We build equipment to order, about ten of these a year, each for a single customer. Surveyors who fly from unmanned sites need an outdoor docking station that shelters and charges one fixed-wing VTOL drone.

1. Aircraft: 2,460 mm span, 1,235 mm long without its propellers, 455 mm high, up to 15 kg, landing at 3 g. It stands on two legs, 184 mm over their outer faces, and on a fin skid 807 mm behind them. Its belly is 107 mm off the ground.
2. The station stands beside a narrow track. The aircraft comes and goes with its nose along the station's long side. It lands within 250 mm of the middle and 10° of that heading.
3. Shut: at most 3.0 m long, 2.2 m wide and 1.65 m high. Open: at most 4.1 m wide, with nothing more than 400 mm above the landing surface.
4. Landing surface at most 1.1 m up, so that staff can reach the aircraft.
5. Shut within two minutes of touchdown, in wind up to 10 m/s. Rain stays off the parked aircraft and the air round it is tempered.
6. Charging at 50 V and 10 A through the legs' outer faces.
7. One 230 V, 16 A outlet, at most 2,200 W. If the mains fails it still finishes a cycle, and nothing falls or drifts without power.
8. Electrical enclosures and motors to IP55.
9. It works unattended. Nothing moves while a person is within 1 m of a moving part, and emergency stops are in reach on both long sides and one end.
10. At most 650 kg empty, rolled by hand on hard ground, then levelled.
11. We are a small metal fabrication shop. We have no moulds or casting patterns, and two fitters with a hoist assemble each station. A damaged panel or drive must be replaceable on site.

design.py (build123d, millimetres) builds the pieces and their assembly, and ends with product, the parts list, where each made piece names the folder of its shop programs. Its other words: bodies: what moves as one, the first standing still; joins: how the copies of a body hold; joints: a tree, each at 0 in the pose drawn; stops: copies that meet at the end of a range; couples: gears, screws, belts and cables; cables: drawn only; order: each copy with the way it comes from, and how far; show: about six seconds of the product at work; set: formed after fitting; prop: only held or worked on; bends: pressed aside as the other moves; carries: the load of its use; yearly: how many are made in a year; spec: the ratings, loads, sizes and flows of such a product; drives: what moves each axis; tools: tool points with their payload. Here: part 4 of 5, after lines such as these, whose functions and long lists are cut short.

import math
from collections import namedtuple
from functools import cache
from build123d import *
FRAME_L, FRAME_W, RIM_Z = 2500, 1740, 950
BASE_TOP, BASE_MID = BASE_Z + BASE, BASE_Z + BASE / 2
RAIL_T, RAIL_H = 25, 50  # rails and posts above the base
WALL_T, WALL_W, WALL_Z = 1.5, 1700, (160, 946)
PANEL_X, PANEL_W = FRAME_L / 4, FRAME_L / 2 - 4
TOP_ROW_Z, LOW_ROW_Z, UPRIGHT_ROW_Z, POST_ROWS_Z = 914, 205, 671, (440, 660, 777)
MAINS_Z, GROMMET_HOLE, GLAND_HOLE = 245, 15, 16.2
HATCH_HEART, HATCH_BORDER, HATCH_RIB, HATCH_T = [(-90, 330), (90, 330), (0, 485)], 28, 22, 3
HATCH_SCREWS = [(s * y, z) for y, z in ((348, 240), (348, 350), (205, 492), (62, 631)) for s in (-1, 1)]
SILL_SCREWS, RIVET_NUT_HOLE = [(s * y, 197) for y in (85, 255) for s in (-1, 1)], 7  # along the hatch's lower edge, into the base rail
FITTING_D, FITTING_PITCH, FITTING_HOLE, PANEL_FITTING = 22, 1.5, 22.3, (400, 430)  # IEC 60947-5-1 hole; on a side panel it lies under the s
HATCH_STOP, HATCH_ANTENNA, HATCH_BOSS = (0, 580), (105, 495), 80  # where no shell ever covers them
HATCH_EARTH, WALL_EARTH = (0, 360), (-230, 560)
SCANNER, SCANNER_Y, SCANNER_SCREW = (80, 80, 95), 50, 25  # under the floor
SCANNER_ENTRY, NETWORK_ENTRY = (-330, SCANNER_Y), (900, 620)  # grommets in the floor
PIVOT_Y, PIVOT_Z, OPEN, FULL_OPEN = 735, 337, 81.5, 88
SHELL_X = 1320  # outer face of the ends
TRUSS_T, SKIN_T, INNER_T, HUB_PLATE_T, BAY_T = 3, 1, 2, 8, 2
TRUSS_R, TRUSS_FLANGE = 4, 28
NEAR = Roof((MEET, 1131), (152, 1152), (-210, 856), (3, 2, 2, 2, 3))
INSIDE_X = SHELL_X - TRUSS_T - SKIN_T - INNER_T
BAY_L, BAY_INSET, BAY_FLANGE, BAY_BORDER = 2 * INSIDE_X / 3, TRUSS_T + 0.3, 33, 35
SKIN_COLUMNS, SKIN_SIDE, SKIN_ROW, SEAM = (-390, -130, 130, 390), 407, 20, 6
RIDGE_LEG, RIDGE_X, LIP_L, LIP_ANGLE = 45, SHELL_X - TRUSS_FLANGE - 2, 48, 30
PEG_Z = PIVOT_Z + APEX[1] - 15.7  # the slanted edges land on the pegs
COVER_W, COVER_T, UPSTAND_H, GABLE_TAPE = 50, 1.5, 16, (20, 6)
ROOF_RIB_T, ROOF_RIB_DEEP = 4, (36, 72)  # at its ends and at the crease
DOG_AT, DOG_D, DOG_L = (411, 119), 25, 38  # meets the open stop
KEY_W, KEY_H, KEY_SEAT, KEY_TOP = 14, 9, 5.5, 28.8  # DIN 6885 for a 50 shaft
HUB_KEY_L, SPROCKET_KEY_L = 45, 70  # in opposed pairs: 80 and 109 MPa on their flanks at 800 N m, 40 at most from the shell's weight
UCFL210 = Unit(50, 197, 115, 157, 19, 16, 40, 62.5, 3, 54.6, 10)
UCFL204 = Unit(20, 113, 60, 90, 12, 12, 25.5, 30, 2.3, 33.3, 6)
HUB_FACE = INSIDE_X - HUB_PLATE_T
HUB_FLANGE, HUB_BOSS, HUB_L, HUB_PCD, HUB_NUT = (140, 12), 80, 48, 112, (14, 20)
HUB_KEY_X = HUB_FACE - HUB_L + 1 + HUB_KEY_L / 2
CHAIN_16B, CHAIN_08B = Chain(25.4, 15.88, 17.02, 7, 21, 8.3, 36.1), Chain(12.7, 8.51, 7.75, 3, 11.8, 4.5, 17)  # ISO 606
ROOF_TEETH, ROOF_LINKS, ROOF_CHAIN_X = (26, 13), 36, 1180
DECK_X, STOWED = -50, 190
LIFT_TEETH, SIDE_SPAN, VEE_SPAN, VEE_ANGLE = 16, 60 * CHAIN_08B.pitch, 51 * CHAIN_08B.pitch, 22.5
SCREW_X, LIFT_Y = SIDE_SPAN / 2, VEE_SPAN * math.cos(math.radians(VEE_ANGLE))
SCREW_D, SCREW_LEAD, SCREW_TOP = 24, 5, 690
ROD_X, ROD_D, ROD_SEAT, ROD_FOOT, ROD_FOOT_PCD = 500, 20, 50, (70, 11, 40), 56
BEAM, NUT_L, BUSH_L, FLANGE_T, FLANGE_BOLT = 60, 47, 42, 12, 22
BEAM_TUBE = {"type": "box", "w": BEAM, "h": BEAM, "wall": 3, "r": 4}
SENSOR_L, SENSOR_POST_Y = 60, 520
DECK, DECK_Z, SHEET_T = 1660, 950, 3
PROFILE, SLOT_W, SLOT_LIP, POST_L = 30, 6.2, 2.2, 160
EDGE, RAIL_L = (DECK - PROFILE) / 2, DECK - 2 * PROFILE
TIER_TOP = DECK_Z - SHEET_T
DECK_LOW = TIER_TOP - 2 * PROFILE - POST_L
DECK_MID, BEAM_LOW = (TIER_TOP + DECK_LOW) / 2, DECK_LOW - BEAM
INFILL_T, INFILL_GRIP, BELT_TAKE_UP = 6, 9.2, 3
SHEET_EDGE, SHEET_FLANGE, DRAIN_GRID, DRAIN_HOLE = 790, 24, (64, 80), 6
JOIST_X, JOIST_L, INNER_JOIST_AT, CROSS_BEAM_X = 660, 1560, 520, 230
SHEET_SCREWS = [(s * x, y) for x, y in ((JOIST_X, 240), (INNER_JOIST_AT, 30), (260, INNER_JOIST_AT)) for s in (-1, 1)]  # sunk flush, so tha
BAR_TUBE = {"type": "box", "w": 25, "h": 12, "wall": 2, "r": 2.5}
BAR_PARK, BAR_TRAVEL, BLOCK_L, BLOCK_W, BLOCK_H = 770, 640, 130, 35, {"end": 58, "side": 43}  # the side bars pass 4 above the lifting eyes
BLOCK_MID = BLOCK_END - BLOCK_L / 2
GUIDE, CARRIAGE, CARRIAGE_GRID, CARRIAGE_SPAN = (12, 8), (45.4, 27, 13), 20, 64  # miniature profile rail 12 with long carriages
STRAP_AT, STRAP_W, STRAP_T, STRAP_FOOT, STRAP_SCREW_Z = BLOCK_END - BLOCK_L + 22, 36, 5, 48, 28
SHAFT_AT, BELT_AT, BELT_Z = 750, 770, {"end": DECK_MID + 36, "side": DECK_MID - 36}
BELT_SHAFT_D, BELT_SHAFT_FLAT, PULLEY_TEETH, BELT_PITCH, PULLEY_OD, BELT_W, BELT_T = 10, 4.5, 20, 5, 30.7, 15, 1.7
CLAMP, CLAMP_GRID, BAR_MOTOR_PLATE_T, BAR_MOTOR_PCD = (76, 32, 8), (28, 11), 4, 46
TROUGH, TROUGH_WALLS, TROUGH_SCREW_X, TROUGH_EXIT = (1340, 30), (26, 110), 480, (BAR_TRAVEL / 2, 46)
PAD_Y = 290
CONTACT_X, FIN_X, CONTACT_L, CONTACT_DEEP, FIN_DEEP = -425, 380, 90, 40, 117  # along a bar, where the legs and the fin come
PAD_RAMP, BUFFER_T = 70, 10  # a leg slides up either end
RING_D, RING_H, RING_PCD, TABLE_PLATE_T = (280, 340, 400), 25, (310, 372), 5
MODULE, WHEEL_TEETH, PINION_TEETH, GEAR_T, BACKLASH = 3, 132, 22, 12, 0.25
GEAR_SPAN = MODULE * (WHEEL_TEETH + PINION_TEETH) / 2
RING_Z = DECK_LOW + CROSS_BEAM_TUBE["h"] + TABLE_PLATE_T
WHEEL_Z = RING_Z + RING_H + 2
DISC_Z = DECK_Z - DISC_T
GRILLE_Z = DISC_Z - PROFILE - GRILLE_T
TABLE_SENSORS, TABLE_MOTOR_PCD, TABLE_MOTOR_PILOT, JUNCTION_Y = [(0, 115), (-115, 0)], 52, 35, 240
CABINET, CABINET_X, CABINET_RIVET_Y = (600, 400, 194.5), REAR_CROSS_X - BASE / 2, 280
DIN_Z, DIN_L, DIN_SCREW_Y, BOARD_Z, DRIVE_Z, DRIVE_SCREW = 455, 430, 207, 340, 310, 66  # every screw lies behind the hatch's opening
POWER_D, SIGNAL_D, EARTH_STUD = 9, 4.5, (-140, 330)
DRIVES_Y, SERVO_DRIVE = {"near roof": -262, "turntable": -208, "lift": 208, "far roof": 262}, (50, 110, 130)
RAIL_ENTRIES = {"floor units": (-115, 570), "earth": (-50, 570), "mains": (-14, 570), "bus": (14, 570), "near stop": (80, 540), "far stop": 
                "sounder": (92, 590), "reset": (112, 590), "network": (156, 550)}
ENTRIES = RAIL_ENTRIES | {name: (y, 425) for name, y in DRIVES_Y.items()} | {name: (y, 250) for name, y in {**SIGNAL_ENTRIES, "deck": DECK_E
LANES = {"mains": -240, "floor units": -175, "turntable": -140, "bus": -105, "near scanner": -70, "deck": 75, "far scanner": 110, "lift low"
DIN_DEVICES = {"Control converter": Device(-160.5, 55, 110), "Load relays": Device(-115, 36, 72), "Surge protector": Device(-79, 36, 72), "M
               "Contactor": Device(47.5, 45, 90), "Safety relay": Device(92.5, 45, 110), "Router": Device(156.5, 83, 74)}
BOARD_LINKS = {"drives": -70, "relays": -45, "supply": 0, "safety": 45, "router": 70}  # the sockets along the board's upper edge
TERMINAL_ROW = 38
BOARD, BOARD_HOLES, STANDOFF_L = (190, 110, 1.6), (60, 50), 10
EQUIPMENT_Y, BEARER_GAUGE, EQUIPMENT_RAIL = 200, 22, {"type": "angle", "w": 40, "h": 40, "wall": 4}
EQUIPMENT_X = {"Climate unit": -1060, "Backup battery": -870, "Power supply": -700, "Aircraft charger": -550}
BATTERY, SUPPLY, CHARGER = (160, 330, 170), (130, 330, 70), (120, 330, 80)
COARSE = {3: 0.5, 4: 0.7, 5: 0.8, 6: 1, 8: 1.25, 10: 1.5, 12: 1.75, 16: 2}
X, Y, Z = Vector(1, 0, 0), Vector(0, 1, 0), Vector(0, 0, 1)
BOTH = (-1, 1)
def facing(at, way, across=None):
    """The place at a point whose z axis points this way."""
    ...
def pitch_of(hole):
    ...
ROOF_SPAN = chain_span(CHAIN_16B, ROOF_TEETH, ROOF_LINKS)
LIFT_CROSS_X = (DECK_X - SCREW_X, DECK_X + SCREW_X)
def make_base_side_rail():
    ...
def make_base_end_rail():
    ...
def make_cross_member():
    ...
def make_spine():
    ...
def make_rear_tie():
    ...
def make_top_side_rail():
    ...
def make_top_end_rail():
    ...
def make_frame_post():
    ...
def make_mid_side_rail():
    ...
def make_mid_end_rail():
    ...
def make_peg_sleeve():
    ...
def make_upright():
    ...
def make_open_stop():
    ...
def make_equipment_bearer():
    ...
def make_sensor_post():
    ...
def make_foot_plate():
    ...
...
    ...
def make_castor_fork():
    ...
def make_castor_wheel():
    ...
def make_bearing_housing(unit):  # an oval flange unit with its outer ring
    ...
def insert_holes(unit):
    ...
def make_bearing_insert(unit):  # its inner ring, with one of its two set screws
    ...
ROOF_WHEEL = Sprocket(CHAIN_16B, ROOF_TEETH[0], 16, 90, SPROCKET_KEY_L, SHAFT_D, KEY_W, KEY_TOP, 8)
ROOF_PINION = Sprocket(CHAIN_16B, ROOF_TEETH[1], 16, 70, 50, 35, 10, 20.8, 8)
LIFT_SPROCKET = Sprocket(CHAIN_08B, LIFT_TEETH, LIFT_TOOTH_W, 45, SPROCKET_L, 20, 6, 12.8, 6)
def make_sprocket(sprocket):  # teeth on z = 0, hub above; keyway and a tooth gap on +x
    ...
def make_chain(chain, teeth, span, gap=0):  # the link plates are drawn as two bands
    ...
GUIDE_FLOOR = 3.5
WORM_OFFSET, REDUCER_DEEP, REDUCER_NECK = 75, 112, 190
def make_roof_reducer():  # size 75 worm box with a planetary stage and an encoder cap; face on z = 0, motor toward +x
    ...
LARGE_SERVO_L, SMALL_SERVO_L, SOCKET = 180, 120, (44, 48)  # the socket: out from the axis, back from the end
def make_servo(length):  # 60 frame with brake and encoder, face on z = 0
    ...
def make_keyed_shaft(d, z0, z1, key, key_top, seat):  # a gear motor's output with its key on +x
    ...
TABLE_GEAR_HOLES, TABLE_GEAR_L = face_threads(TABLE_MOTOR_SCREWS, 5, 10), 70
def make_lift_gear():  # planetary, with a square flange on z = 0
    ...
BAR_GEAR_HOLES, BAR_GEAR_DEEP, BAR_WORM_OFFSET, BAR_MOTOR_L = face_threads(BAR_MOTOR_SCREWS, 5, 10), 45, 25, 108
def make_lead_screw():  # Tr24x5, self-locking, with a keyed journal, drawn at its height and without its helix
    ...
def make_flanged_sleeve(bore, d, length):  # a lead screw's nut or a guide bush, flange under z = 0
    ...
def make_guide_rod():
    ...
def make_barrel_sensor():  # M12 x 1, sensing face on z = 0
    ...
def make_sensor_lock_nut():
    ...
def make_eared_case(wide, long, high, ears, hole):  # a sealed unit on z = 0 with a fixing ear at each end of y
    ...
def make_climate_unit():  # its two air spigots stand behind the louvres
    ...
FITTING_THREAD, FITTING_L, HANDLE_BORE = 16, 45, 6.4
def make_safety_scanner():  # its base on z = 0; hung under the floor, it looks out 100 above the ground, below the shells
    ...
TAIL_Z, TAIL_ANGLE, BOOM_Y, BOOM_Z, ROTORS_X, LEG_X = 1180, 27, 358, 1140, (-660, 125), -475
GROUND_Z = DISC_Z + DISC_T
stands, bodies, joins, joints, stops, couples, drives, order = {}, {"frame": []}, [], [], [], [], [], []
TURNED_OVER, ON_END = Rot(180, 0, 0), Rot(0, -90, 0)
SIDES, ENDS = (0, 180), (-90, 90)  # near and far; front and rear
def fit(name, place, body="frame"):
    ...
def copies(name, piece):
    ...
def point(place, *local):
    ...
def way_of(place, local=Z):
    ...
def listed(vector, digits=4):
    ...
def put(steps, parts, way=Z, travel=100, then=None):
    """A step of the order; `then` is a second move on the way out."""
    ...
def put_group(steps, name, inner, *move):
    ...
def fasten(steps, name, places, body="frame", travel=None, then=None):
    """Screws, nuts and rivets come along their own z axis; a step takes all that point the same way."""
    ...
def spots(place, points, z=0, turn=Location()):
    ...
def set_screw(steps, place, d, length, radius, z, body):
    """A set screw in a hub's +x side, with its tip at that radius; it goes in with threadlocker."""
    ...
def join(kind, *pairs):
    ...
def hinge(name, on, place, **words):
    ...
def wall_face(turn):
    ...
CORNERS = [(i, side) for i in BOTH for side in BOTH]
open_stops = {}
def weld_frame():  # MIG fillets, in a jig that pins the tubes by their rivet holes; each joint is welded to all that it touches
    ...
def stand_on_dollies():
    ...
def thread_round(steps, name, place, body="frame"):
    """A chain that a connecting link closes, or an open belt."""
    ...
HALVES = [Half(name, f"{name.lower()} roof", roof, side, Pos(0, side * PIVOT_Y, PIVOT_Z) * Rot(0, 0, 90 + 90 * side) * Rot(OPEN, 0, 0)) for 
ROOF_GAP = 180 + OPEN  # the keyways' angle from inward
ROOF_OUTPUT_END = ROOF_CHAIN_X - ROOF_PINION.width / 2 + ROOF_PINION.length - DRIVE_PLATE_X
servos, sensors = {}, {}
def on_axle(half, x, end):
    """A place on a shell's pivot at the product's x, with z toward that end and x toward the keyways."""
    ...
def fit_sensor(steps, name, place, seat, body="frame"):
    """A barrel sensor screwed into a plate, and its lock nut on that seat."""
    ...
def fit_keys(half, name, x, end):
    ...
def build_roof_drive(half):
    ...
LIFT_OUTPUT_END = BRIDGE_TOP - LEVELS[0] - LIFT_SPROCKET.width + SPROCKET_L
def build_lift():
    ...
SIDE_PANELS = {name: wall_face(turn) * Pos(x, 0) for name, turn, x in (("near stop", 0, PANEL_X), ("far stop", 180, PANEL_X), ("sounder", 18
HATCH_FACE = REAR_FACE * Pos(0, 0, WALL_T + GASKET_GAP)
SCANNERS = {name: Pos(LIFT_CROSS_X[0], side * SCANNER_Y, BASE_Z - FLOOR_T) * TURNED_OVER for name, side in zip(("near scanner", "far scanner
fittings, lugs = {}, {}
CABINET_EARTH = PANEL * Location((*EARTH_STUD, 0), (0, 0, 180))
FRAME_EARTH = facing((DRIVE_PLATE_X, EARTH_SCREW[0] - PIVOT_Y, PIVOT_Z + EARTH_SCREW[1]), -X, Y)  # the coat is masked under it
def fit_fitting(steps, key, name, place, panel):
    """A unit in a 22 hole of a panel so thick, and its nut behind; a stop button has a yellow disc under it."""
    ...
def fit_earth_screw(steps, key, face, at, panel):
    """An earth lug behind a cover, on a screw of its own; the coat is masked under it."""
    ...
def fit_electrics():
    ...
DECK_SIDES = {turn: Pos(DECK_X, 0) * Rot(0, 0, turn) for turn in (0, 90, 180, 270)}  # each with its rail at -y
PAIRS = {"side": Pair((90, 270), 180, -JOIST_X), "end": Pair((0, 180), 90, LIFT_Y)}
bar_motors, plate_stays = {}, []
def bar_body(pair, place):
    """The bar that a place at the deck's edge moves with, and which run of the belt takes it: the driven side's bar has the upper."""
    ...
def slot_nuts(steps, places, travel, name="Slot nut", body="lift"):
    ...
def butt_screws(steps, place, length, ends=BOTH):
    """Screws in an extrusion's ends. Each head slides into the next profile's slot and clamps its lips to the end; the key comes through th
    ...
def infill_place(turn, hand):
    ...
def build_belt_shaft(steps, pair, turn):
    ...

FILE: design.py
def build_deck_frame():
    steps, low, high = [], DECK_LOW + PROFILE / 2, TIER_TOP - PROFILE / 2

    def corner_cubes(z, up):
        cubes = [side * facing((EDGE, EDGE, z), Z * up, X if up > 0 else Y) for side in DECK_SIDES.values()]
        put(steps, [fit("Corner cube", cube, "lift") for cube in cubes], Z, 40)
        return [[cube * facing(way * (CUBE_FLOOR - PROFILE / 2), way) for cube in cubes] for way in (X, Y, Z)]

    for words in PAIRS.values():
        put(steps, [fit("Deck rail", DECK_SIDES[turn] * Pos(0, -EDGE, low), "lift") for turn in words.rails])
    slot_nuts(steps, [facing((DECK_X + i * EDGE, side * LIFT_Y, DECK_LOW), -Z, Y * side) for i, side in CORNERS], 220)
    trough = Pos(DECK_X, PROFILE / 2 - EDGE, TROUGH_Z)
    trough_screws = [trough * facing((s * TROUGH_SCREW_X, 0, TROUGH_SCREW_Z), Y, X * s) for s in BOTH]
    slot_nuts(steps, trough_screws, RAIL_L / 2 - TROUGH_SCREW_X + 20)
    for turn, side in DECK_SIDES.items():
        post, inner = side * Pos(0, -EDGE, DECK_MID) * ON_END, []
        put(inner, fit("Deck post", post, "lift"))
        butt_screws(inner, post, POST_L, [-1])
        put_group(steps, f"middle post {turn}", inner, way_of(side, X), EDGE)
    screws = corner_cubes(low, -1)
    put(steps, [fit("Deck post", side * Pos(EDGE, -EDGE, DECK_MID) * ON_END, "lift") for side in DECK_SIDES.values()], Z, 20)
    for places in screws:
        fasten(steps, "Button screw M6x16", places, "lift", 45)
    put(steps, [fit("Infill", infill_place(turn, hand)[0] * Pos(0, 0, -INFILL_T / 2), "lift") for turn in DECK_SIDES for hand in BOTH], Z, 190)
    shafts = {pair: [build_belt_shaft(steps, pair, (PAIRS[pair].motor + turn) % 360) for turn in SIDES] for pair in PAIRS}
    for pair, turn, end in (("end", 180, -1), ("side", 90, 1)):
        sensors[pair] = DECK_SIDES[turn] * facing((end * HOME_SENSOR_X, INFILL_T / 2 - EDGE, DECK_MID + HOME_SENSOR_RISE), Y, X)
        put(steps, fit("Home sensor", sensors[pair], "lift"), way_of(sensors[pair]), 20)
        fasten(steps, "Button screw M4x12", spots(sensors[pair], [(x - HOME_SENSOR_X, 0) for x, _ in HOME_SCREWS], -INFILL_T, TURNED_OVER), "lift")
    blocks, clamps = {}, {}
    for pair, turn in [(pair, turn) for pair in PAIRS for turn in PAIRS[pair].rails]:
        inner = []
        put(inner, fit("Deck rail", DECK_SIDES[turn] * Pos(0, -EDGE, high), "lift"))
        for end in BOTH:
            place = DECK_SIDES[turn] * Location((0, -EDGE, TIER_TOP), (0, 0, 90 - 90 * end))
            body, guide = bar_body(pair, place * Pos(BAR_PARK, 0))[0], place * Pos(GUIDE_MID, 0)
            put(inner, fit("Nut strip", guide * Pos(0, 0, -SLOT_LIP - NUT_STRIP.section["h"] / 2), "lift"), way_of(place, X), GUIDE_L + 20)
            put(inner, [fit("Profile rail", guide, "lift"), *[fit("Carriage", place * Pos(BLOCK_MID + s * CARRIAGE_SPAN / 2, 0), body) for s in BOTH]], Z, 20)
            fasten(inner, "Cap screw M3x10", spots(guide, [(x, 0) for x in GUIDE_SCREWS_X], GUIDE_FLOOR), "lift")
            blocks[body] = put(inner, fit(f"{pair.capitalize()} bar block", place * Pos(BLOCK_MID, 0, (BLOCK_H[pair] + CARRIAGE[2]) / 2), body), Z, 20), turn, end
            fasten(inner, "Cap screw M3x10", spots(place * Pos(BLOCK_MID, 0), CARRIAGE_SCREWS, CARRIAGE[2] + BLOCK_FLOOR), body, BLOCK_H[pair])
        put_group(steps, f"top rail {turn}", inner, Z, 70)
    for places in corner_cubes(high, 1)[:2]:
        fasten(steps, "Button screw M6x16", places, "lift", 45)
    corners = {fit("Corner stop", place, "lift"): place for place in [side * Pos(EDGE, EDGE, TIER_TOP + CORNER_STOP.section["h"] / 2) for side in DECK_SIDES.values()]}
    put(steps, corners, Z, 40)
    fasten(steps, "Cap screw M6x70", [place * Pos(0, 0, CORNER_STOP.section["h"] / 2) for place in corners.values()], "lift")
    centre = {turn: fit("Centre stop", side * Pos(0, -EDGE, TIER_TOP + CENTRE_STOP.section["h"] / 2), "lift") for turn, side in DECK_SIDES.items()}
    put(steps, centre.values(), Z, 20)
    fasten(steps, "Cap screw M6x70", [side * Pos(0, -EDGE, TIER_TOP + CENTRE_STOP.section["h"]) for side in DECK_SIDES.values()], "lift")

    for pair, words in PAIRS.items():
        belts = []
        for turn in words.rails:
            side, grips = DECK_SIDES[turn], []
            for end in BOTH:
                strap = side * facing((end * STRAP_AT, -STRAP_FACE, TIER_TOP + STRAP_SCREW_Z), Y, -X)
                body, run = bar_body(pair, strap)
                put(steps, fit(f"{'Upper' if run > 0 else 'Lower'} {pair} strap", strap, body), Z if pair == "end" else -Z, 260)
                fasten(steps, "Cap screw M5x40", spots(strap, [(x - STRAP_AT, 0) for x in STRAP_SCREWS_X], -BLOCK_W, TURNED_OVER), body)
                grips.append((body, end, side * facing((end * STRAP_AT, -BELT_AT, BELT_Z[pair] + run * PULLEY_OD / 2), Z * -run, X)))
            belts.append(thread_round(steps, "Timing belt", side * facing((0, -BELT_AT, BELT_Z[pair]), Y, X), "lift"))
            for body, end, place in grips:
                clamps[body] = put(steps, fit("Belt clamp", place, body), way_of(side, X * -end), 200, way_of(side, Y) * 80)
                fasten(steps, "Cap screw M4x16", spots(place, CLAMP_SCREWS, CLAMP[2]), body)
        (driven, driving), (idler, idling) = shafts[pair]
        last = int((words.motor + 90) % 360 == words.rails[-1])  # the driven shaft's pulley under the last belt
        couples.append({"follows": driven, "drive": f"{pair} bars", "ratio": 360 / PULLEY_TEETH / BELT_PITCH, "between": [driving[last], clamps[f"{pair} bars"]], "belt": belts[-1]})
        couples.append({"follows": idler, "drive": driven, "between": [idling[last], driving[1 - last]], "belt": belts[0]})
        couples.append({"follows": f"second {pair} bar", "drive": driven, "ratio": -PULLEY_TEETH * BELT_PITCH / 360, "between": [clamps[f"second {pair} bar"], driving[last]], "belt": belts[-1]})
        for body, way in ((f"{pair} bars", -1), (f"second {pair} bar", 1)):
            block_copy, turn, end = blocks[body]
            axis, seat = X if pair == "end" else Y, point(DECK_SIDES[turn], end * BLOCK_MID, -EDGE, TIER_TOP + CARRIAGE[2])
            corner = min(corners, key=lambda copy: (corners[copy].position - seat).length)
            joints.append({"name": body, "type": "slide", "on": "lift", "moves": body, "at": listed(seat), "axis": listed(axis), "range": sorted([0, way * BAR_TRAVEL])})
            stops.extend([{"joint": body, "at": 0, "between": [block_copy, corner]}, {"joint": body, "at": way * BAR_TRAVEL, "between": [block_copy, centre[turn]]}])
    inner = []
    put(inner, fit("Lead trough", trough, "lift"))
    put(inner, [fit("Signal grommet", trough * facing((s * TROUGH_EXIT[0], TROUGH[1] - WALL_T, TROUGH_EXIT[1]), Y), "lift") for s in BOTH], Y, 10)
    put_group(steps, "lead trough", inner, -Z, TROUGH_WALLS[1] + 10)
    fasten(steps, "Cap screw M6x10", [place * Pos(0, 0, WALL_T) for place in trough_screws], "lift", TROUGH[1] + 15)
    put_group(order, "deck frame", steps, Z, 400)


def bolt_under_beams(name, x, travel=BEAM + 24):
    for side in BOTH:
        fasten(order, name, [facing((DECK_X + s * x, side * LIFT_Y, DECK_LOW - BEAM_TUBE["wall"]), -Z) for s in BOTH], "lift", travel, Y * -side * 120)


JUNCTION_BOX = facing((DECK_X, JUNCTION_Y, RING_Z - TABLE_PLATE_T), -Z, Y)
TABLE_OUTPUT_END = WHEEL_Z + GEAR_T + 1 - RING_Z + TABLE_PLATE_T


def build_turntable():
    centre, steps, under = Pos(DECK_X, 0), [], RING_Z - TABLE_PLATE_T
    put(order, [fit("Cross beam", centre * Location((i * CROSS_BEAM_X, 0, (DECK_LOW + under) / 2), (0, 0, 90)), "lift") for i in BOTH], Z, 260)
    bolt_under_beams("Cap screw M6x12", EDGE)
    bolt_under_beams("Cap screw M6x80", CROSS_BEAM_X, BEAM + 84)
    fasten(order, "Lock nut M6", [centre * Pos(i * CROSS_BEAM_X, side * LIFT_Y, under) for i, side in CORNERS], "lift")

    put(steps, fit("Turntable base", centre * Pos(0, 0, under), "lift"))
    ring = centre * Pos(0, 0, RING_Z)
    put(steps, [fit("Slewing outer ring", ring, "lift"), fit("Slewing inner ring", ring, "turntable")], Z, 20)
    fasten(steps, "Cap screw M6x16", spots(centre, OUTER_RING_SCREWS, under, TURNED_OVER), "lift")
    gear = centre * Pos(0, -GEAR_SPAN, under)
    servos["turntable"] = gear * facing((0, 0, -TABLE_GEAR_L), -Z, -X)
    unit = put(steps, [fit("Turntable gear", gear, "lift"), fit("Turntable servo", servos["turntable"], "lift"), fit("Turntable gear output", gear, "turntable motor")], -Z, 60)
    fasten(steps, "Cap screw M5x12", spots(gear, TABLE_MOTOR_SCREWS, TABLE_PLATE_T), "lift")
    seat = centre * Pos(0, -GEAR_SPAN, WHEEL_Z - 1)
    pinion = put(steps, fit("Turntable pinion", seat, "turntable motor"), Z, 40)
    set_screw(steps, seat, 5, 10, PINION_KEY[1] - 0.3, -PINION_HUB[1] / 2, "turntable motor")
    for name, (x, y) in zip(("heading", "aircraft"), TABLE_SENSORS):
        fit_sensor(steps, name, centre * Pos(x, y, WHEEL_Z - 3), centre * Pos(x, y, RING_Z), "lift")
    put(steps, fit("Junction box", JUNCTION_BOX, "lift"), -Z, 20)
    fasten(steps, "Cap screw M4x8", spots(JUNCTION_BOX, [(0, s * JUNCTION_EAR) for s in BOTH], 3), "lift")
    wheel = put(steps, fit("Turntable wheel", centre * Pos(0, 0, WHEEL_Z), "turntable"), Z, 30)
    fasten(steps, "Disc pillar", spots(centre, PILLARS, WHEEL_Z + GEAR_T), "turntable", 30)
    fasten(steps, "Cap screw M8x25", [centre * Pos(s * RING_PCD[0] / 2, 0, WHEEL_Z + GEAR_T) for s in BOTH], "turntable")
    put_group(order, "turntable", steps, Z, 400)
    fasten(order, "Cap screw M6x80", spots(centre, TABLE_PLATE_SCREWS, RING_Z), "lift")
    fasten(order, "Lock nut M6", spots(centre, TABLE_PLATE_SCREWS, DECK_LOW, TURNED_OVER), "lift")
    hinge("turntable", "lift", ring * Pos(0, 0, RING_H / 2), range=[-180, 180])
    hinge("turntable motor", "lift", gear)
    couples.append({"follows": "turntable motor", "drive": "turntable", "ratio": -WHEEL_TEETH / PINION_TEETH, "between": [pinion, wheel]})
    drives.append({"joint": "turntable", "by": [unit[0], unit[2]], "rated": 60, "peak": 120, "speed": 10, "brake": True})


contacts = {}


def close_deck():
    centre, steps, high = Pos(DECK_X, 0), [], TIER_TOP - PROFILE / 2
    posts = [(x, side * LIFT_Y) for x, _ in EYES for side in BOTH]
    put(order, [fit("Inner post", place, "lift") for place in spots(centre, posts, DECK_LOW + INNER_POST_L / 2, ON_END)], Z, 240)
    bolt_under_beams("Cap screw M6x20", JOIST_X)
    for stays in plate_stays:
        slot_nuts(order, [stay * Pos(0, 0, -BAR_MOTOR_PLATE_T) for stay in stays], 150)
        fasten(order, "Cap screw M6x12", stays, "lift")
    sheet_screws = [(x, side * y) for x, y in SHEET_SCREWS for side in BOTH]
    for name, across, at, length in (("Inner joist", 0, INNER_JOIST_AT, INNER_JOIST.length), ("Short joist", 1, INNER_JOIST_AT, SHORT_JOIST.length), ("Joist", 0, JOIST_X, JOIST_L)):
        for side in BOTH:
            inner, along, out = [], (Y, X)[across], (X, Y)[across] * side
            joist = centre * facing(out * at + Z * high, Z, along)
            put(inner, fit(name, joist, "lift"))
            if name != "Joist":
                butt_screws(inner, joist, length)
            slot_nuts(inner, [centre * facing((*screw, TIER_TOP), Z, along * math.copysign(1, screw[1 - across])) for screw in sheet_screws if screw[across] == side * at], length / 2 + 10, "Sheet slot nut")
            put_group(steps, f"{name.lower()} {side + 2}", inner, along, length / 2 + INNER_JOIST_AT + PROFILE)
    put_group(order, "joists", steps, Z, 80)
    put(order, [fit("Deck sheet", DECK_SIDES[turn] * Pos(0, 0, TIER_TOP), "lift") for turn in SIDES], Z, 80)
    fasten(order, "Countersunk screw M4x10", spots(centre, sheet_screws, DECK_Z), "lift")
    fasten(order, "Lifting eye", spots(centre, posts, DECK_Z), "lift", EYE_SHANK + 6)
    put(order, fit("Honeycomb grille", centre * Pos(0, 0, GRILLE_Z), "turntable"), Z, 60)
    steps = []
    put(steps, [fit("Disc rib", centre * Pos(0, side * DISC_RIB_Y, DISC_Z - PROFILE / 2), "turntable") for side in BOTH])
    slot_nuts(steps, [centre * facing((x, y, DISC_Z), Z, X * math.copysign(1, x)) for x, y in DISC_SCREWS], 50, "Sheet slot nut", "turntable")
    disc = put(steps, fit("Turntable disc", centre * Pos(0, 0, DISC_Z), "turntable"), Z, 20)
    fasten(steps, "Countersunk screw M4x12", spots(centre, DISC_SCREWS, GROUND_Z), "turntable")
    put_group(order, "disc", steps, Z, 60)
    fasten(order, "Countersunk screw M5x50", spots(centre, PILLARS, GROUND_Z), "turntable")
    for pair, sign in [(pair, sign) for pair in PAIRS for sign in BOTH]:
        z, steps = TIER_TOP + BLOCK_H[pair] + BAR_TUBE["h"] / 2, []
        bar = centre * (Pos(0, sign * BAR_PARK, z) if pair == "side" else Location((sign * BAR_PARK, 0, z), (0, 0, 90)))
        body = bar_body(pair, bar)[0]
        inward = sign if pair == "end" else -sign  # along the bar's own y
        tube = put(steps, fit("Centring bar", bar * Rot(90 + 90 * inward, 0, 0), body))
        for end in BOTH:
            put(steps, fit("Bar spacer", bar * Pos(end * EDGE, 0, -BAR_INSIDE / 2), body), way_of(bar, X * end), BLOCK_W)
        for name, x in {"Charging contact": CONTACT_X}.items() if pair == "end" else {"Bar buffer": CONTACT_X, "Fin buffer": FIN_X}.items():
            seat = bar * facing((x, inward * BAR_TUBE["w"] / 2, 0), Y * inward, X)
            put(steps, fit(name, seat * Rot(90, 0, 0) * Pos(0, 0, -BUFFER_T / 2), body), way_of(seat), 10)
            fasten(steps, "Cap screw M4x8", spots(seat, [(x, 0) for x in PAD_SCREWS_X], -BAR_TUBE["wall"], TURNED_OVER), body, BLOCK_W)
        if pair == "end":
            contacts[body] = seat
            join("glue", *[(pad, tube) for pad in put(steps, [fit("Glide pad", bar * Pos(s * PAD_Y, 0, -BAR_TUBE["h"] / 2) * TURNED_OVER, body) for s in BOTH], -Z, 10)])
        put_group(order, body, steps, Z, 40)
        fasten(order, "Button screw M6x25", spots(bar, [(s * EDGE, 0) for s in BOTH], BAR_TUBE["h"] / 2), body)
    return disc


def clad_walls():
    for key, panel in (SIDE_PANELS | {"service cover": wall_face(0) * Pos(-PANEL_X, 0)}).items():
        steps = []
        if key in SIDE_PANELS:
            put(steps, fit("Side panel", panel))
            fit_fitting(steps, key, "Sounder" if key == "sounder" else "Stop button", panel * Pos(*PANEL_FITTING, WALL_T), WALL_T)
        else:
            sheet = put(steps, fit("Service panel", panel))
            join("press", *[(nut, sheet) for nut in fasten(steps, "Clinch nut", spots(panel, SERVICE_SCREWS, 0, TURNED_OVER))])
            put(steps, fit("Service cover", panel * Pos(0, 0, WALL_T)), way_of(panel), 20)
            fasten(steps, "Button screw M5x8", spots(panel, SERVICE_SCREWS, 2 * WALL_T))
        put_group(order, f"panel with {key}", steps, way_of(panel), 60)
        fasten(order, "Rivet 3", spots(panel, [p for p in PANEL_RIVETS if p[1] > LOW_ROW_Z], WALL_T))
        fasten(order, "Rivet 3.5", spots(panel, [p for p in PANEL_RIVETS if p[1] == LOW_ROW_Z], WALL_T))
    front, rear = [wall_face(turn) for turn in ENDS]
    put(order, fit("Front wall", front), -X, 80)
    steps = []
    wall = put(steps, fit("Rear wall", rear))
    join("press", *[(nut, wall) for nut in fasten(steps, "Clinch nut", spots(rear, HATCH_SCREWS, 0, TURNED_OVER))])  # clinched
    join("glue", (put(steps, fit("Cabinet seal", rear), -X, 20), wall))
    fit_earth_screw(steps, "wall", rear, WALL_EARTH, WALL_T)
    put_group(order, "rear wall", steps, X, 80)
    fasten(order, "Rivet nut", spots(rear, SILL_SCREWS, WALL_T))
    for face, rivets in ((front, END_RIVETS), (rear, REAR_RIVETS)):
        fasten(order, "Rivet 3", spots(face, [p for p in rivets if p[1] > LOW_ROW_Z], WALL_T))
        fasten(order, "Rivet 3.5", spots(face, [p for p in rivets if p[1] == LOW_ROW_Z], WALL_T))
        fasten(order, "Peg", [face * Pos(0, PEG_Z, WALL_T)])
        fasten(order, "Cap screw M8x40", [face * Pos(0, PEG_Z, -RAIL_T) * TURNED_OVER])
    steps, thick = [], SKIN_T + HATCH_T
    put(steps, fit("Hatch skin", HATCH_FACE))
    put(steps, fit("Hatch truss", HATCH_FACE * Pos(0, 0, SKIN_T)), X, 20)
    for key, name, at, panel in (("hatch stop", "Stop button", HATCH_STOP, thick), ("handle", "Isolator handle", HATCH_HANDLE, thick), ("antenna", "Antenna", HATCH_ANTENNA, SKIN_T)):
        fit_fitting(steps, key, name, HATCH_FACE * Pos(*at, panel), panel)
    fit_earth_screw(steps, "hatch", HATCH_FACE, HATCH_EARTH, thick)
    put(order, fit("Hatch gasket", rear * Pos(0, 0, WALL_T)), X, 20)
    put_group(order, "hatch", steps, X, 60)
    fasten(order, "Button screw M5x12", spots(HATCH_FACE, HATCH_SCREWS, thick))
    fasten(order, "Button screw M5x20", spots(HATCH_FACE, SILL_SCREWS, thick))


def end_layer(half, hand, outer, thickness):
    """A flat of a shell's end with its outer face that far from the middle."""
    return half.place * facing((outer - thickness if hand > 0 else -outer, 0, 0), X, Y)


def across(half, hand, x, points):
    return [half.place * facing((hand * x, a, b), X * hand) for a, b in points]


def build_shell_end(shell, half, hand):
    end, body, steps = -hand * half.side, half.body, []
    out, right = X * end, "Right" if hand > 0 else "Left"
    plate = put(steps, fit(f"{right} hub plate", end_layer(half, hand, INSIDE_X, HUB_PLATE_T), body))
    join("press", *[(nut, plate) for nut in fasten(steps, "Hub nut", across(half, hand, INSIDE_X, HUB_SCREWS), body)])  # knurled
    dog = put(steps, fit("Stop dog", half.place * facing((hand * (HUB_FACE - DOG_L / 2), *DOG_AT), Z, X * hand), body), -out, 20)
    fasten(steps, "Countersunk screw M8x20", across(half, hand, INSIDE_X, [DOG_AT]), body)
    put(steps, fit(f"{half.name} inner truss", end_layer(half, hand, INSIDE_X + INNER_T, INNER_T), body), out, 20)
    put(steps, fit(f"{half.name} end skin", end_layer(half, hand, SHELL_X - TRUSS_T, SKIN_T), body), out, 20)
    outer = end_layer(half, hand, SHELL_X, TRUSS_T)
    cover, truss = put(steps, [fit(f"{right} hub cover", outer, body), fit(f"{half.name} {'rear' if end > 0 else 'front'} end truss", outer, body)], out, 40)
    later = sum(flange_rivets(half.roof), [])
    fasten(steps, "Roof rivet 14", across(half, hand, SHELL_X, hub_rivets()), body)
    fasten(steps, "Roof rivet 6", across(half, hand, SHELL_X, [p for p in truss_rivets(half.roof) if p not in later]), body)
    if half.roof is NEAR:
        tape = fit("Gable seal", half.place * Pos(hand * (SHELL_X - TRUSS_FLANGE + 1 + GABLE_TAPE[0] / 2), 0, 0), body)
        join("glue", (put(steps, tape, way_of(half.place, Y), 20), truss))
    put_group(shell, f"{body} {right.lower()} end", steps, out, 70)
    stops.append({"joint": body, "at": -OPEN, "between": [cover, f"Peg-{1 + (end > 0)}"]})
    stops.append({"joint": body, "at": FULL_OPEN - OPEN, "between": [dog, open_stops[SIDES[half.side > 0], hand]]})


def on_facet(half, facet):
    """x along the shell, y down the facet, z inward from the bay's outer face."""
    return half.place * facing((0, facet.start.X, facet.start.Y), (0, -facet.way.Y, facet.way.X), X)

def build_shell(half):
    """A shell is riveted up on the bench, lowered over its two hubs and bolted to them from inside."""
    body, roof, up, shell, bays = half.body, half.roof, way_of(half.place), [], {}
    ridge = on_facet(half, facets(roof)[0][0])
    for hand in BOTH:
        build_shell_end(shell, half, hand)
    for k in (-1, 1, 0):
        steps, rivets = [], []
        bays[k] = put(steps, fit(f"{half.name} roof bay", ridge * Pos(k * BAY_L, 0), body))
        for field, name in zip(fields(roof), (f"{half.name} ridge skin", f"{half.name} crown skin", f"{half.name} eave skin", "Skirt skin")):
            face = on_facet(half, field.facet) * Pos(k * BAY_L, 0)
            skin = face * Pos(0, field.start, BAY_T)
            skins = [("Short skirt skin", skin), ("Short skirt skin", skin * Pos(0, 0, SKIN_T) * Rot(0, 180, 0))] if name == "Skirt skin" and not k else [(name, skin)]
            put(steps, [fit(name, place, body) for name, place in skins], way_of(face), 12)  # bedded on sealant, which is left out
            rivets += spots(face, skin_rivets(field)[len(SKIN_COLUMNS) * ("ridge" in name):], 0, TURNED_OVER)
        fasten(steps, "Roof rivet 3", rivets, body)
        put_group(shell, f"{body} bay {k + 2}", steps, *((way_of(half.place, X * -k), 30, up * 1000) if k else (up, 1000)))
    flanges, ribbed = sum(flange_rivets(roof), []), ROOF_RIB_RIVETS * (roof is NEAR)
    for hand in BOTH:
        fasten(shell, "Roof rivet 8", across(half, hand, SHELL_X, flanges), body)
        if ribbed:
            put(shell, fit("Roof rib", end_layer(half, hand, BAY_L / 2 - BAY_T, ROOF_RIB_T), body), way_of(half.place, X * -hand), 15)
            fasten(shell, "Roof rivet 8", across(half, hand, BAY_L / 2 + BAY_T, ribbed), body)
        fasten(shell, "Roof rivet 4", across(half, hand, BAY_L / 2 + BAY_T, [p for p in flanges if p not in ribbed]), body)
        cover = put(shell, fit(f"{half.name} joint cover", ridge * Pos(hand * BAY_L / 2, 0, -COVER_T), body), way_of(half.place, (Z - Y).normalized()), 20)
        join("glue", (cover, bays[0]), (cover, bays[hand]))
    rail = ridge * Pos(0, 0, -BAY_T)
    copy = put(shell, fit(f"{half.name} ridge rail", rail, body), way_of(rail, -Z), 40)
    if roof is NEAR:
        fasten(shell, "Roof rivet 5", spots(rail, RIDGE_RIVETS, 0, TURNED_OVER), body)
        lip = rail * Pos(0, LIP_ROOT, 2 * BAY_T) * Rot(-LIP_ANGLE, 0, 0) * Pos(0, 0, -BAY_T)
        join("glue", (put(shell, fit("Ridge seal", lip, body), way_of(lip, Z - Y), 20), copy))
    else:
        put(shell, fit("Ridge upstand", rail * Pos(0, 0, -COVER_T), body), way_of(rail, -Z), 20)
        fasten(shell, "Roof rivet 6.5", spots(rail, RIDGE_RIVETS, -COVER_T, TURNED_OVER), body)

    hubs = [on_axle(half, end * HUB_FACE, end) for end in BOTH]
    for end, hub in zip(BOTH, hubs):
        fasten(order, "V-ring", [on_axle(half, end * (FRAME_L / 2 + WALL_T), end)], body, 70)
        fit_keys(half, "Shaft key", end * HUB_KEY_X, end)
        put(order, fit("Shell hub", hub, body), X * end, 60)
        set_screw(order, hub, 8, 12, KEY_TOP - 0.3, HUB_GRUB_Z, body)
    put_group(order, f"{body} shell", shell, way_of(half.place, (Y + Z).normalized()), 1200)
    for hub, side in [(hub, side) for hub in hubs for side in BOTH]:  # a ring spanner reaches them between the shell's end and the wall
        bolts = [bolt for bolt in spots(hub, HUB_SCREWS, -HUB_FLANGE[1], TURNED_OVER) if side * (bolt.position.Y - hub.position.Y) > 0]
        fasten(order, "Hexagon bolt M10x20", bolts, body, 22, Y * side * 250)


def land_aircraft(disc):
    motors = [fit("Aircraft motor", Pos(x, side * BOOM_Y, BOOM_Z), "turntable") for x in ROTORS_X for side in BOTH]
    frame, rigging = [fit(name, Location(), "turntable") for name in ("Airframe", "Aircraft rigging")]
    put(order, [frame, rigging, *motors], Z, 400)
    join("rests", (rigging, disc))


weld_frame()
stand_on_dollies()
for half in HALVES:
    build_roof_drive(half)
build_lift()
fit_electrics()
build_deck_frame()
build_turntable()
landing_disc = close_deck()
clad_walls()
for half in HALVES:
    build_shell(half)
land_aircraft(landing_disc)


# ================================================================ cables
def lead(d, *runs, finish="black rubber"):
    """A cable along the corners of each (body, corner, corner, ...) run, bent round them; it hangs free between two runs."""
    points = []
    for body, *corners in runs:
        corners = [Vector(c) for c in corners]
        legs = [b - a for a, b in zip(corners, corners[1:])]
        marks = [(corners[0], legs[0])]
        for corner, before, after in zip(corners[1:], legs, legs[1:]):
            back = min(3.8 * d * math.tan(math.radians(before.get_angle(after) / 2)) + 2, 0.49 * before.length, 0.49 * after.length)
            marks += [(corner - before.normalized() * back, before), (corner + after.normalized() * back, after)]
        points += [[body, listed(at, 1), listed(way.normalized(), 3)] for at, way in marks + [(corners[-1], legs[-1])]]
    return {"d": d, "finish": finish, "through": points}


EARTH_GREEN, NEUTRAL_BLUE, PLUS_RED, MINUS_BLACK = "#58a028 plastic", "#3c8cdc plastic", "#b01818 plastic", "black plastic"
FLOOR_Z, DROP_X, RISE_X, BUS_Z = BASE_TOP + POWER_D / 2 + 1, 960, CABINET_BACK + 80, 685
PAST_CLIP = LIFT_CROSS_X[1] - 90
BOARD_FACE, TERMINAL_Z = CABINET_X + STANDOFF_L + BOARD[2] + 7, BOARD_Z - TERMINAL_ROW  # the mouths of the board's sockets


def from_cabinet(entry, drop=DROP_X):
    """From a drive, a rail device or the board, out through a grommet."""
    y, z = ENTRIES[entry]
    if entry in DRIVES_Y:
        inside = [(RISE_X, y, DRIVE_Z + SERVO_DRIVE[1] / 2), (RISE_X, y, z)]
    elif entry in RAIL_ENTRIES:
        x = CABINET_BACK + (z - DIN_Z) * 0.4
        inside = [(x, y, DIN_Z + 45), (x, y, z)]
    else:
        inside = [(BOARD_FACE, y, TERMINAL_Z), (RISE_X + 10, y, TERMINAL_Z), (RISE_X + 10, y, z - 4), (CABINET_BACK + 10, y, z)]
    return inside + [(drop, y, z)]


def along_floor(entry):
    """Down behind the cabinet, each lead at its own distance, and along its lane through the clip."""
    lane, drop = LANES[entry], DROP_X + 20 - 12 * list(LANES).index(entry)
    return from_cabinet(entry, drop) + [(drop - 150 * (ENTRIES[entry][1] < BOARD_Z), lane, FLOOR_Z), (PAST_CLIP, lane, FLOOR_Z)]


def into_fitting(key, run=35):
    length = FITTING_THREAD if key == "antenna" else FITTING_L
    return [point(fittings[key], 0, 0, -length - gap) for gap in (run, 0)]


def into_socket(name, length, run=70):
    return [point(servos[name], SOCKET[0] + gap, 0, length - SOCKET[1]) for gap in (run, 0)]


def into_sensor(name, run=35):
    return [point(sensors[name], 0, 0, -SENSOR_L - gap) for gap in (run, 0)]


def junction_port(k, row):
    """Up into one of the ten glands under the junction box."""
    top = point(JUNCTION_BOX, 15 * row, 28 * (k - 2), JUNCTION[2])
    return [(top.X, top.Y, BUS_Z - 8 * row), top]


def on_top(name, y):
    """Down into a floor unit's lid."""
    high = {"Backup battery": BATTERY[2], "Power supply": SUPPLY[2], "Aircraft charger": CHARGER[2], "Climate unit": 280}[name]
    return [(EQUIPMENT_X[name], y, BASE_TOP + high + gap) for gap in (75, 0)]


def into_side(name, y, side, z=BASE_TOP + 40):
    """Along x into a floor unit's rear (1) or front (-1) face."""
    wide = {"Backup battery": BATTERY[0], "Power supply": SUPPLY[0], "Aircraft charger": CHARGER[0], "Climate unit": 140}[name]
    return (EQUIPMENT_X[name] + side * wide / 2, y, z)


def power_cables():
    y, out = LANES["mains"], -FRAME_L / 2
    yield lead(POWER_D, ("frame", *along_floor("mains"), (out + 210, y, FLOOR_Z), (out + 110, y, MAINS_Z), (out - 45, y, MAINS_Z), (out - 50, y - 45, 110), (out + 40, y - 60, POWER_D / 2), (out + 500, y - 260, POWER_D / 2)))
    y, rear = LANES["floor units"], LIFT_CROSS_X[0]  # one lead with earth and a live core for each unit, looped from case to case
    yield lead(POWER_D, ("frame", *along_floor("floor units"), (rear + 330, y, FLOOR_Z), (rear + 110, y + 40, BASE_TOP + 40), into_side("Aircraft charger", y + 40, 1)))
    yield lead(POWER_D, ("frame", into_side("Aircraft charger", y + 40, -1), into_side("Power supply", y + 40, 1)))
    over = BASE_TOP + BATTERY[2] + 30
    yield lead(POWER_D, ("frame", on_top("Power supply", y + 40)[1], (EQUIPMENT_X["Power supply"], y + 40, over), into_side("Climate unit", y + 40, 1, over)))
    yield lead(POWER_D, ("frame", into_side("Power supply", 0, -1), into_side("Backup battery", 0, 1)))
    y = LANES["bus"]
    over = BASE_TOP + CHARGER[2] + 40
    yield lead(POWER_D, ("frame", *along_floor("bus"), (rear + 330, y, FLOOR_Z), (rear + 60, y, over), into_side("Backup battery", y, 1, over)))
    for half in HALVES:
        socket = into_socket(half.body, LARGE_SERVO_L)
        yield lead(POWER_D, ("frame", *from_cabinet(half.body, socket[0].X), (socket[0].X, DRIVES_Y[half.body], socket[0].Z), *socket))
    socket = into_socket("lift", LARGE_SERVO_L)
    yield lead(POWER_D, ("frame", *from_cabinet("lift", socket[0].X), (socket[0].X, DRIVES_Y["lift"] / 2, socket[0].Z), *socket))
    socket = into_socket("turntable", SMALL_SERVO_L, 40)
    yield lead(POWER_D, ("frame", *along_floor("turntable"), (DECK_X + 100, socket[0].Y, FLOOR_Z + 12), (socket[0].X, socket[0].Y, FLOOR_Z + 12)), ("lift", *socket))
    port = junction_port(0, -1)
    loop = (DECK_X - 140, port[1].Y)
    yield lead(POWER_D, ("frame", *along_floor("deck"), (DECK_X, loop[1], FLOOR_Z + 10), (*loop, FLOOR_Z + 10)), ("lift", (*loop, BUS_Z - 50), (*port[0][:2], BUS_Z - 50), port[1]))
    port = junction_port(0, 1)
    loop = (DECK_X + 30, port[1].Y)
    yield lead(POWER_D, ("frame", into_side("Aircraft charger", 130, 1), (rear + 110, 130, BASE_TOP + 40), (rear + 300, loop[1], BASE_TOP + 25), (*loop, BASE_TOP + 25)), ("lift", (*loop, BUS_Z - 50), (*port[0][:2], BUS_Z - 50), port[1]))


def signal_cables():
    for half in HALVES:
        for name, z in ((f"{half.name.lower()} shut", BASE_TOP + 20), (f"{half.name.lower()} open", PIVOT_Z + 120)):
            back, end = into_sensor(name, 60)
            x = DROP_X - 45
            yield lead(SIGNAL_D, ("frame", *from_cabinet(name, x), (x, half.side * 300, z), (x, back.Y - half.side * 70, z), (x, back.Y, back.Z), end))
    for name, x in (("lift low", 40), ("lift high", 50)):
        back, end = into_sensor(name)
        yield lead(SIGNAL_D, ("frame", *along_floor(name), (end.X + x, LANES[name], FLOOR_Z), (end.X + x, back.Y - x, FLOOR_Z + 12), (end.X, back.Y - x, back.Z), end))
    back, end = into_fitting("far stop")
    yield lead(SIGNAL_D, ("frame", *along_floor("far stop"), (end.X, LANES["far stop"], FLOOR_Z), (end.X, back.Y, FLOOR_Z), back, end))
    back, end = into_fitting("near stop")
    x, z = DROP_X - 130, ENTRIES["near stop"][1]
    yield lead(SIGNAL_D, ("frame", *from_cabinet("near stop", x), (x, back.Y, z), back, end))
    back, end = into_fitting("sounder")
    yield lead(SIGNAL_D, ("frame", *from_cabinet("sounder", x), (x, 320, FLOOR_Z), (x, back.Y, FLOOR_Z), (end.X, back.Y, FLOOR_Z), back, end))
    for name, scanner in SCANNERS.items():
        end, x = point(scanner, SCANNER[0] / 2, 0, 30), SCANNER_ENTRY[0]
        yield lead(SIGNAL_D, ("frame", *along_floor(name), (x + 120, end.Y, FLOOR_Z), (x, end.Y, FLOOR_Z), (x, end.Y, end.Z), end))
    x, y, ground = NETWORK_ENTRY[0], -NETWORK_ENTRY[1], SIGNAL_D / 2
    yield lead(SIGNAL_D, ("frame", *from_cabinet("network", x - 85), (x - 85, y / 2, PIVOT_Z), (x, y, FLOOR_Z), (x, y, ground), (FRAME_L / 2 + 100, y - 40, ground)), finish="white plastic")
    yield lead(SIGNAL_D, ("frame", *from_cabinet("reset", x - 55), (x - 55, -y / 2, ENTRIES["reset"][1]), (x, -y, FLOOR_Z), (x, -y, ground), (FRAME_L / 2 + 100, 40 - y, ground)))  # to the key switch outside the field


def deck_cables():
    for name, k, row in (("heading", 2, -1), ("aircraft", 1, -1)):
        port, (_, end) = junction_port(k, row), into_sensor(name)
        yield lead(SIGNAL_D, ("lift", *port[::-1], (end.X, end.Y, port[0][2]), end))
    for pair, k, row in (("end", 4, -1), ("side", 4, 1)):
        port, motor = junction_port(k, row), bar_motors[pair]
        tail, under = point(motor, -34 - BAR_MOTOR_L, BAR_WORM_OFFSET, -BAR_GEAR_DEEP / 2 - 4), BEAM_LOW - 42
        lane = [(tail.X, 400, under)] if pair == "end" else [(tail.X - 60, 400, under), (tail.X - 60, tail.Y, under)]
        yield lead(SIGNAL_D, ("lift", port[1], (*port[0][:2], under), *lane, (tail.X, tail.Y, under), tail))
    for pair, k, row in (("end", 3, 1), ("side", 3, -1)):
        port, sensor = junction_port(k, row), sensors[pair]
        way = 1 if pair == "end" else -1
        path = [point(sensor, way * x, y, z) for x, y, z in ((17, 0, 6), (150, 0, 6), (150, 134, 6), (150, 134, 330))]
        yield lead(SIGNAL_D, ("lift", *path, (path[-1].X, path[-1].Y, port[0][2]), *port))
    for (body, contact), k in zip(contacts.items(), (1, 2)):  # tied along its bar and down its strap; below, a coiled length lies in the trough
        side, port = math.copysign(1, contact.position.X - DECK_X), junction_port(k, 1)
        start, gap, low = point(contact, -CONTACT_L / 2 - PAD_RAMP + 7, 0, 4), -SHEET_EDGE - 5, TROUGH_Z + TROUGH_EXIT[1]
        drop, fixed, lane, top = DECK_X + side * (STRAP_AT - CLAMP[0] / 2 - 3), DECK_X + side * TROUGH_EXIT[0], gap + 6, TROUGH_Z + TROUGH_WALLS[1] - 20
        yield lead(4, (body, start, (start.X, gap + 3, start.Z), (drop, gap, start.Z), (drop, gap, top), (drop - side * 45, lane, top)),
                   ("lift", (fixed + side * 45, lane, low), (fixed, lane, low), (fixed, -320, low), (fixed, -320, port[0][2]), *port), finish=PLUS_RED if side > 0 else "black rubber")


def cabinet_wires():
    def link(d, a, b, finish):
        reach = max(a[0], b[0]) + 10 * d
        return lead(d, ("frame", a, (reach, *a[1:]), (reach, *b[1:]), b), finish=finish)

    def device(name, z=12):
        return CABINET_BACK + DIN_DEVICES[name].deep, DIN_DEVICES[name].y, DIN_Z + z

    def drive(y, z):
        return CABINET_BACK + SERVO_DRIVE[2], y, DRIVE_Z + z

    def terminal(y):
        return BOARD_FACE, y, BOARD_Z + TERMINAL_ROW

    for a, b, z in (("Isolator", "Mains breaker", 15), ("Mains breaker", "Surge protector", -15), ("Surge protector", "Load relays", 15)):  # live and neutral, 2.5 mm2 each
        yield link(4, device(a, z), device(b, z), "grey plastic")
        yield link(4, device(a, z + 5), device(b, z + 5), NEUTRAL_BLUE)
    for a, b, z in (("Isolator", "Control converter", 8), ("Safety relay", "Contactor", 18), ("Control converter", "Router", -8)):  # twin leads
        yield link(4, device(a, z), device(b, z), "grey plastic")
    row = list(DRIVES_Y.values())
    yield link(5, device("Isolator", -15), device("Contactor", -15), PLUS_RED)  # the drives' bus, 6 mm2 each way
    yield link(5, device("Contactor", -20), drive(row[2], 45), PLUS_RED)
    yield link(5, device("Isolator", -20), drive(row[2], 39), MINUS_BLACK)
    for k, (a, b) in enumerate(zip(row, row[1:])):
        for z, finish in ((-40, PLUS_RED), (-46, MINUS_BLACK)):
            yield link(5, drive(a, z + 12 * k), drive(b, z + 12 * k), finish)
        for z, finish in ((-2, "grey plastic"), (20, "yellow plastic")):  # RS-485, and the two torque-off channels
            yield link(4, drive(a, z + 9 * (k % 2)), drive(b, z + 9 * (k % 2)), finish)
    yield link(4, device("Safety relay", -2), drive(row[3], 45), "yellow plastic")
    yield link(4, terminal(BOARD_LINKS["relays"] - 6), device("Safety relay", -9), "grey plastic")
    for y, other in zip(BOARD_LINKS.values(), (drive(row[1], TERMINAL_ROW), device("Load relays", -15), device("Control converter", -18), device("Safety relay", -15), device("Router", -18))):
        yield link(4, terminal(y), other, "grey plastic")
    for key, (x, y, z) in (("hatch stop", device("Safety relay", 5)), ("antenna", device("Router", 15))):  # plugged, and long enough to lay the hatch aside
        yield lead(4, ("frame", (x, y, z), (x + 35, y, z), *into_fitting(key, 28)))


def earth_wires():
    """From the breaker's earth terminal to the surge protector, the cabinet's stud, the rear wall, the hatch and the frame, each on its own screw."""
    stud, screw, wall, hatch = [point(place, RING_REACH, 0, 2.6) for place in (CABINET_EARTH, FRAME_EARTH, lugs["wall"], lugs["hatch"])]
    y, top, bottom, x = DIN_DEVICES["Mains breaker"].y, DIN_Z + 45, DIN_Z - 45, CABINET_BACK + 45
    yield lead(4, ("frame", (x, y - 10, bottom), (x, y - 10, bottom - 26), (x, stud.Y - 14, bottom - 26), (stud.X, stud.Y - 14, stud.Z + 8), stud), finish=EARTH_GREEN)
    yield lead(4, ("frame", (x, y + 8, top), (x, y + 8, top + 30), (wall.X - 30, wall.Y, top + 10), wall + way_of(lugs["wall"], X) * 28, wall), finish=EARTH_GREEN)
    yield lead(4, ("frame", (x, y + 8, bottom), (x, y + 8, bottom - 26), hatch + way_of(lugs["hatch"], X) * 28 - X * 40, hatch + way_of(lugs["hatch"], X) * 28, hatch), finish=EARTH_GREEN)
    surge = DIN_DEVICES["Surge protector"].y
    yield lead(4, ("frame", (x - 20, y, top), (x - 20, y, top + 30), (x - 20, surge, top + 30), (x - 20, surge, top)), finish=EARTH_GREEN)
    *inside, drop = from_cabinet("earth", DROP_X + 40)
    yield lead(4, ("frame", *inside, drop, (drop[0], -320, screw.Z + 30), (screw.X - 20, -400, screw.Z), (screw.X, screw.Y + 40, screw.Z), screw), finish=EARTH_GREEN)


# ================================================================ materials, finishes and bought units
STEEL, SHEET, PLATE, SECTION, STAINLESS = "mild steel S235", "aluminium 5052-H32", "aluminium 6061-T6", "aluminium 6063-T6", "stainless steel 304"
BLUE, WHITE, PALE, BLACK = "#1446b4 paint", "#f0f2f5 paint", "#dcdfe3 paint", "black paint"


def made(material, finish, *names):
    return {name: {"folder": name.lower().replace(" ", "_"), "material": material, "finish": finish} for name in names}


def tapped(holes):
    return [{"male": False, "d": h.d, "pitch": pitch_of(h), "from": listed(h.at), "to": listed(Vector(h.at) + Vector(h.along) * h.depth)} for h in holes if h.tap]


def shank(d, z0, z1, pitch=None):
    return [{"male": True, "d": d, "pitch": pitch or COARSE[d], "from": [0, 0, z0], "to": [0, 0, z1]}]


def bought(title, *parts):
    """One unit as it is sold; each part is (name, material, finish, grams, threads)."""
    return {name: {"bought": title, "material": material, "finish": finish, "grams": grams, **({"threads": threads[0]} if threads else {})} for name, material, finish, grams, *threads in parts}


def bearing_unit(name, title, unit, material, finish, grams):
    return bought(title, (f"{name} housing", material, finish, grams[0]), (f"{name} insert", "bearing steel 100Cr6", "bright steel", grams[1], tapped(insert_holes(unit))))


def gear_motor(title, case, output, servo, holes, grams):
    return bought(title, (case, "aluminium", "grey paint", grams[0], tapped(holes)), (output, "alloy steel 42CrMo4", "bright steel", grams[1]), (servo, "aluminium", BLACK, grams[2]))


STANDARDS = {"Cap screw": "ISO4762", "Button screw": "ISO7380", "Countersunk screw": "ISO10642", "Hexagon bolt": "ISO4017", "Set screw": "ISO4026", "Nut": "ISO4032", "Lock nut": "ISO7040"}
RIVETS = {3: (8, 2.5, 4), 3.5: (8, 2.5, 4), 4: (10, 4, 6), 5: (10, 4, 6), 6: (12, 6, 8), 6.5: (12, 6, 8), 8: (14, 8, 10), 14: (20, 12, 15)}  # bare stack: length and grip range, with room for the sheets' powder coats


def fasteners():
    found = {}
    for name in [name for name in stands if name[-1].isdigit()]:
        kind, _, size = name.rpartition(" ")
        if kind in STANDARDS:
            found[name] = {"bought": f"{STANDARDS[kind]} {size}", "finish": "stainless steel"}
        elif kind in ("Rivet", "Roof rivet"):
            title = "aluminium blind rivet 4.8 x {}, dome head, grip {} to {}".format(*RIVETS[float(size)]) + ", closed end" * (kind == "Roof rivet")
            found[name] = {"bought": title, "material": "aluminium AlMg3.5", "finish": "aluminium" if kind == "Rivet" else BLUE, "grams": 1.2, "set": True}
    return found


if __name__ == "__main__":
    assembly = Compound(children=[
        *copies("Base side rail", make_base_side_rail()),  # Base side rail
        *copies("Base end rail", make_base_end_rail()),  # Base end rail
        *copies("Cross member", make_cross_member()),  # Cross member
        *copies("Spine", make_spine()),  # Spine
        *copies("Rear tie", make_rear_tie()),  # Rear tie
        *copies("Equipment bearer", make_equipment_bearer()),  # Equipment bearer
        *copies("Foot plate", make_foot_plate()),  # Foot plate
        *copies("Lift pad", make_lift_pad()),  # Lift pad
        *copies("Shoe arm", make_shoe_arm()),  # Shoe arm
        *copies("Motor bridge", make_motor_bridge()),  # Motor bridge
        *copies("Sensor post", make_sensor_post()),  # Sensor post
        *copies("Near drive plate", make_near_drive_plate()),  # Near drive plate
        *copies("Drive rib", make_drive_rib()),  # Drive rib
        *copies("Front bearing plate", make_front_bearing_plate()),  # Front bearing plate
        *copies("Far drive plate", make_far_drive_plate()),  # Far drive plate
        *copies("Frame post", make_frame_post()),  # Frame post
        *copies("Mid side rail", make_mid_side_rail()),  # Mid side rail
        *copies("Open stop", make_open_stop()),  # Open stop
        *copies("Upright", make_upright()),  # Upright
        *copies("Mid end rail", make_mid_end_rail()),  # Mid end rail
        *copies("Peg sleeve", make_peg_sleeve()),  # Peg sleeve
        *copies("Top side rail", make_top_side_rail()),  # Top side rail
        *copies("Top end rail", make_top_end_rail()),  # Top end rail
        *copies("Floor pan", make_floor_pan()),  # Floor pan
        *copies("Dolly plate", make_dolly_plate()),  # Dolly plate
        *copies("Castor fork", make_castor_fork()),  # Castor fork
        *copies("Castor wheel", make_castor_wheel()),  # Castor wheel
        *copies("Levelling stem", make_levelling_stem()),  # Levelling stem
        *copies("Roof bearing housing", make_bearing_housing(UCFL210)),  # Roof bearing housing
        *copies("Roof bearing insert", make_bearing_insert(UCFL210)),  # Roof bearing insert
        *copies("Torque tube", make_torque_tube()),  # Torque tube
        *copies("Front stub", make_front_stub()),  # Front stub
        *copies("Drive stub", make_drive_stub()),  # Drive stub
        *copies("Barrel sensor", make_barrel_sensor()),  # Barrel sensor
        *copies("Sensor lock nut", make_sensor_lock_nut()),  # Sensor lock nut
        *copies("Roof reducer", make_roof_reducer()),  # Roof reducer
        *copies("Roof servo", make_servo(LARGE_SERVO_L)),  # Roof servo
        *copies("Roof reducer output", make_keyed_shaft(ROOF_PINION.bore, 12 - REDUCER_DEEP, ROOF_OUTPUT_END, ROOF_PINION.key, ROOF_PINION.key_top, ROOF_PINION.length)),  # Roof reducer output
        *copies("Roof pinion", make_sprocket(ROOF_PINION)),  # Roof pinion
        *copies("Sprocket key", make_key(SPROCKET_KEY_L)),  # Sprocket key
        *copies("Roof sprocket", make_sprocket(ROOF_WHEEL)),  # Roof sprocket
        *copies("Roof chain", make_chain(CHAIN_16B, ROOF_TEETH, ROOF_SPAN, ROOF_GAP)),  # Roof chain
        *copies("Near chain guard", make_near_chain_guard()),  # Near chain guard
        *copies("Far chain guard", make_far_chain_guard()),  # Far chain guard
        *copies("Lift gear", make_lift_gear()),  # Lift gear
        *copies("Lift servo", make_servo(LARGE_SERVO_L)),  # Lift servo
        *copies("Lift gear output", make_keyed_shaft(LIFT_SPROCKET.bore, -28, LIFT_OUTPUT_END, LIFT_SPROCKET.key, LIFT_SPROCKET.key_top, LIFT_OUTPUT_END - 10)),  # Lift gear output
        *copies("Lift sprocket", make_sprocket(LIFT_SPROCKET)),  # Lift sprocket
        *copies("Lift bearing housing", make_bearing_housing(UCFL204)),  # Lift bearing housing
        *copies("Lift bearing insert", make_bearing_insert(UCFL204)),  # Lift bearing insert
        *copies("Lead screw", make_lead_screw()),  # Lead screw
        *copies("Sprocket spacer", make_sprocket_spacer()),  # Sprocket spacer
        *copies("Lead nut", make_flanged_sleeve(SCREW_D + 0.1, 36, NUT_L)),  # Lead nut
        *copies("Rod foot", make_rod_foot()),  # Rod foot
        *copies("Guide rod", make_guide_rod()),  # Guide rod
        *copies("Guide bush", make_flanged_sleeve(ROD_D + 0.1, 32, BUSH_L)),  # Guide bush
        *copies("Stop washer", make_ring(24, 8.4, 2)),  # Stop washer
        *copies("Shoe post", make_shoe_post()),  # Shoe post
        *copies("Chain shoe", make_chain_shoe()),  # Chain shoe
        *copies("Shoe washer", make_ring(37, 13, 3)),  # Shoe washer
        *copies("Vee chain", make_chain(CHAIN_08B, (LIFT_TEETH, LIFT_TEETH), VEE_SPAN)),  # Vee chain
        *copies("Side chain", make_chain(CHAIN_08B, (LIFT_TEETH, LIFT_TEETH), SIDE_SPAN)),  # Side chain
        *copies("Lift beam", make_lift_beam()),  # Lift beam
        *copies("Ring terminal", make_ring_terminal()),  # Ring terminal
        *copies("Louvre", make_louvre()),  # Louvre
        *copies("Cable gland", make_cable_gland()),  # Cable gland
        *copies("Gland nut", make_gland_nut()),  # Gland nut
        *copies("Climate unit", make_climate_unit()),  # Climate unit
        *copies("Backup battery", make_eared_case(*BATTERY, EQUIPMENT_Y, 6.6)),  # Backup battery
        *copies("Power supply", make_eared_case(*SUPPLY, EQUIPMENT_Y, 6.6)),  # Power supply
        *copies("Aircraft charger", make_eared_case(*CHARGER, EQUIPMENT_Y, 6.6)),  # Aircraft charger
        *copies("Safety scanner", make_safety_scanner()),  # Safety scanner
        *copies("Cable clip", make_cable_clip()),  # Cable clip
        *copies("Tapping screw", make_tapping_screw()),  # Tapping screw
        *copies("Cabinet", make_cabinet()),  # Cabinet
        *copies("Standoff", make_ring(4.2, 3, STANDOFF_L)),  # Standoff
        *copies("Earth stud", make_earth_stud()),  # Earth stud
        *copies("Power grommet", make_grommet(POWER_D)),  # Power grommet
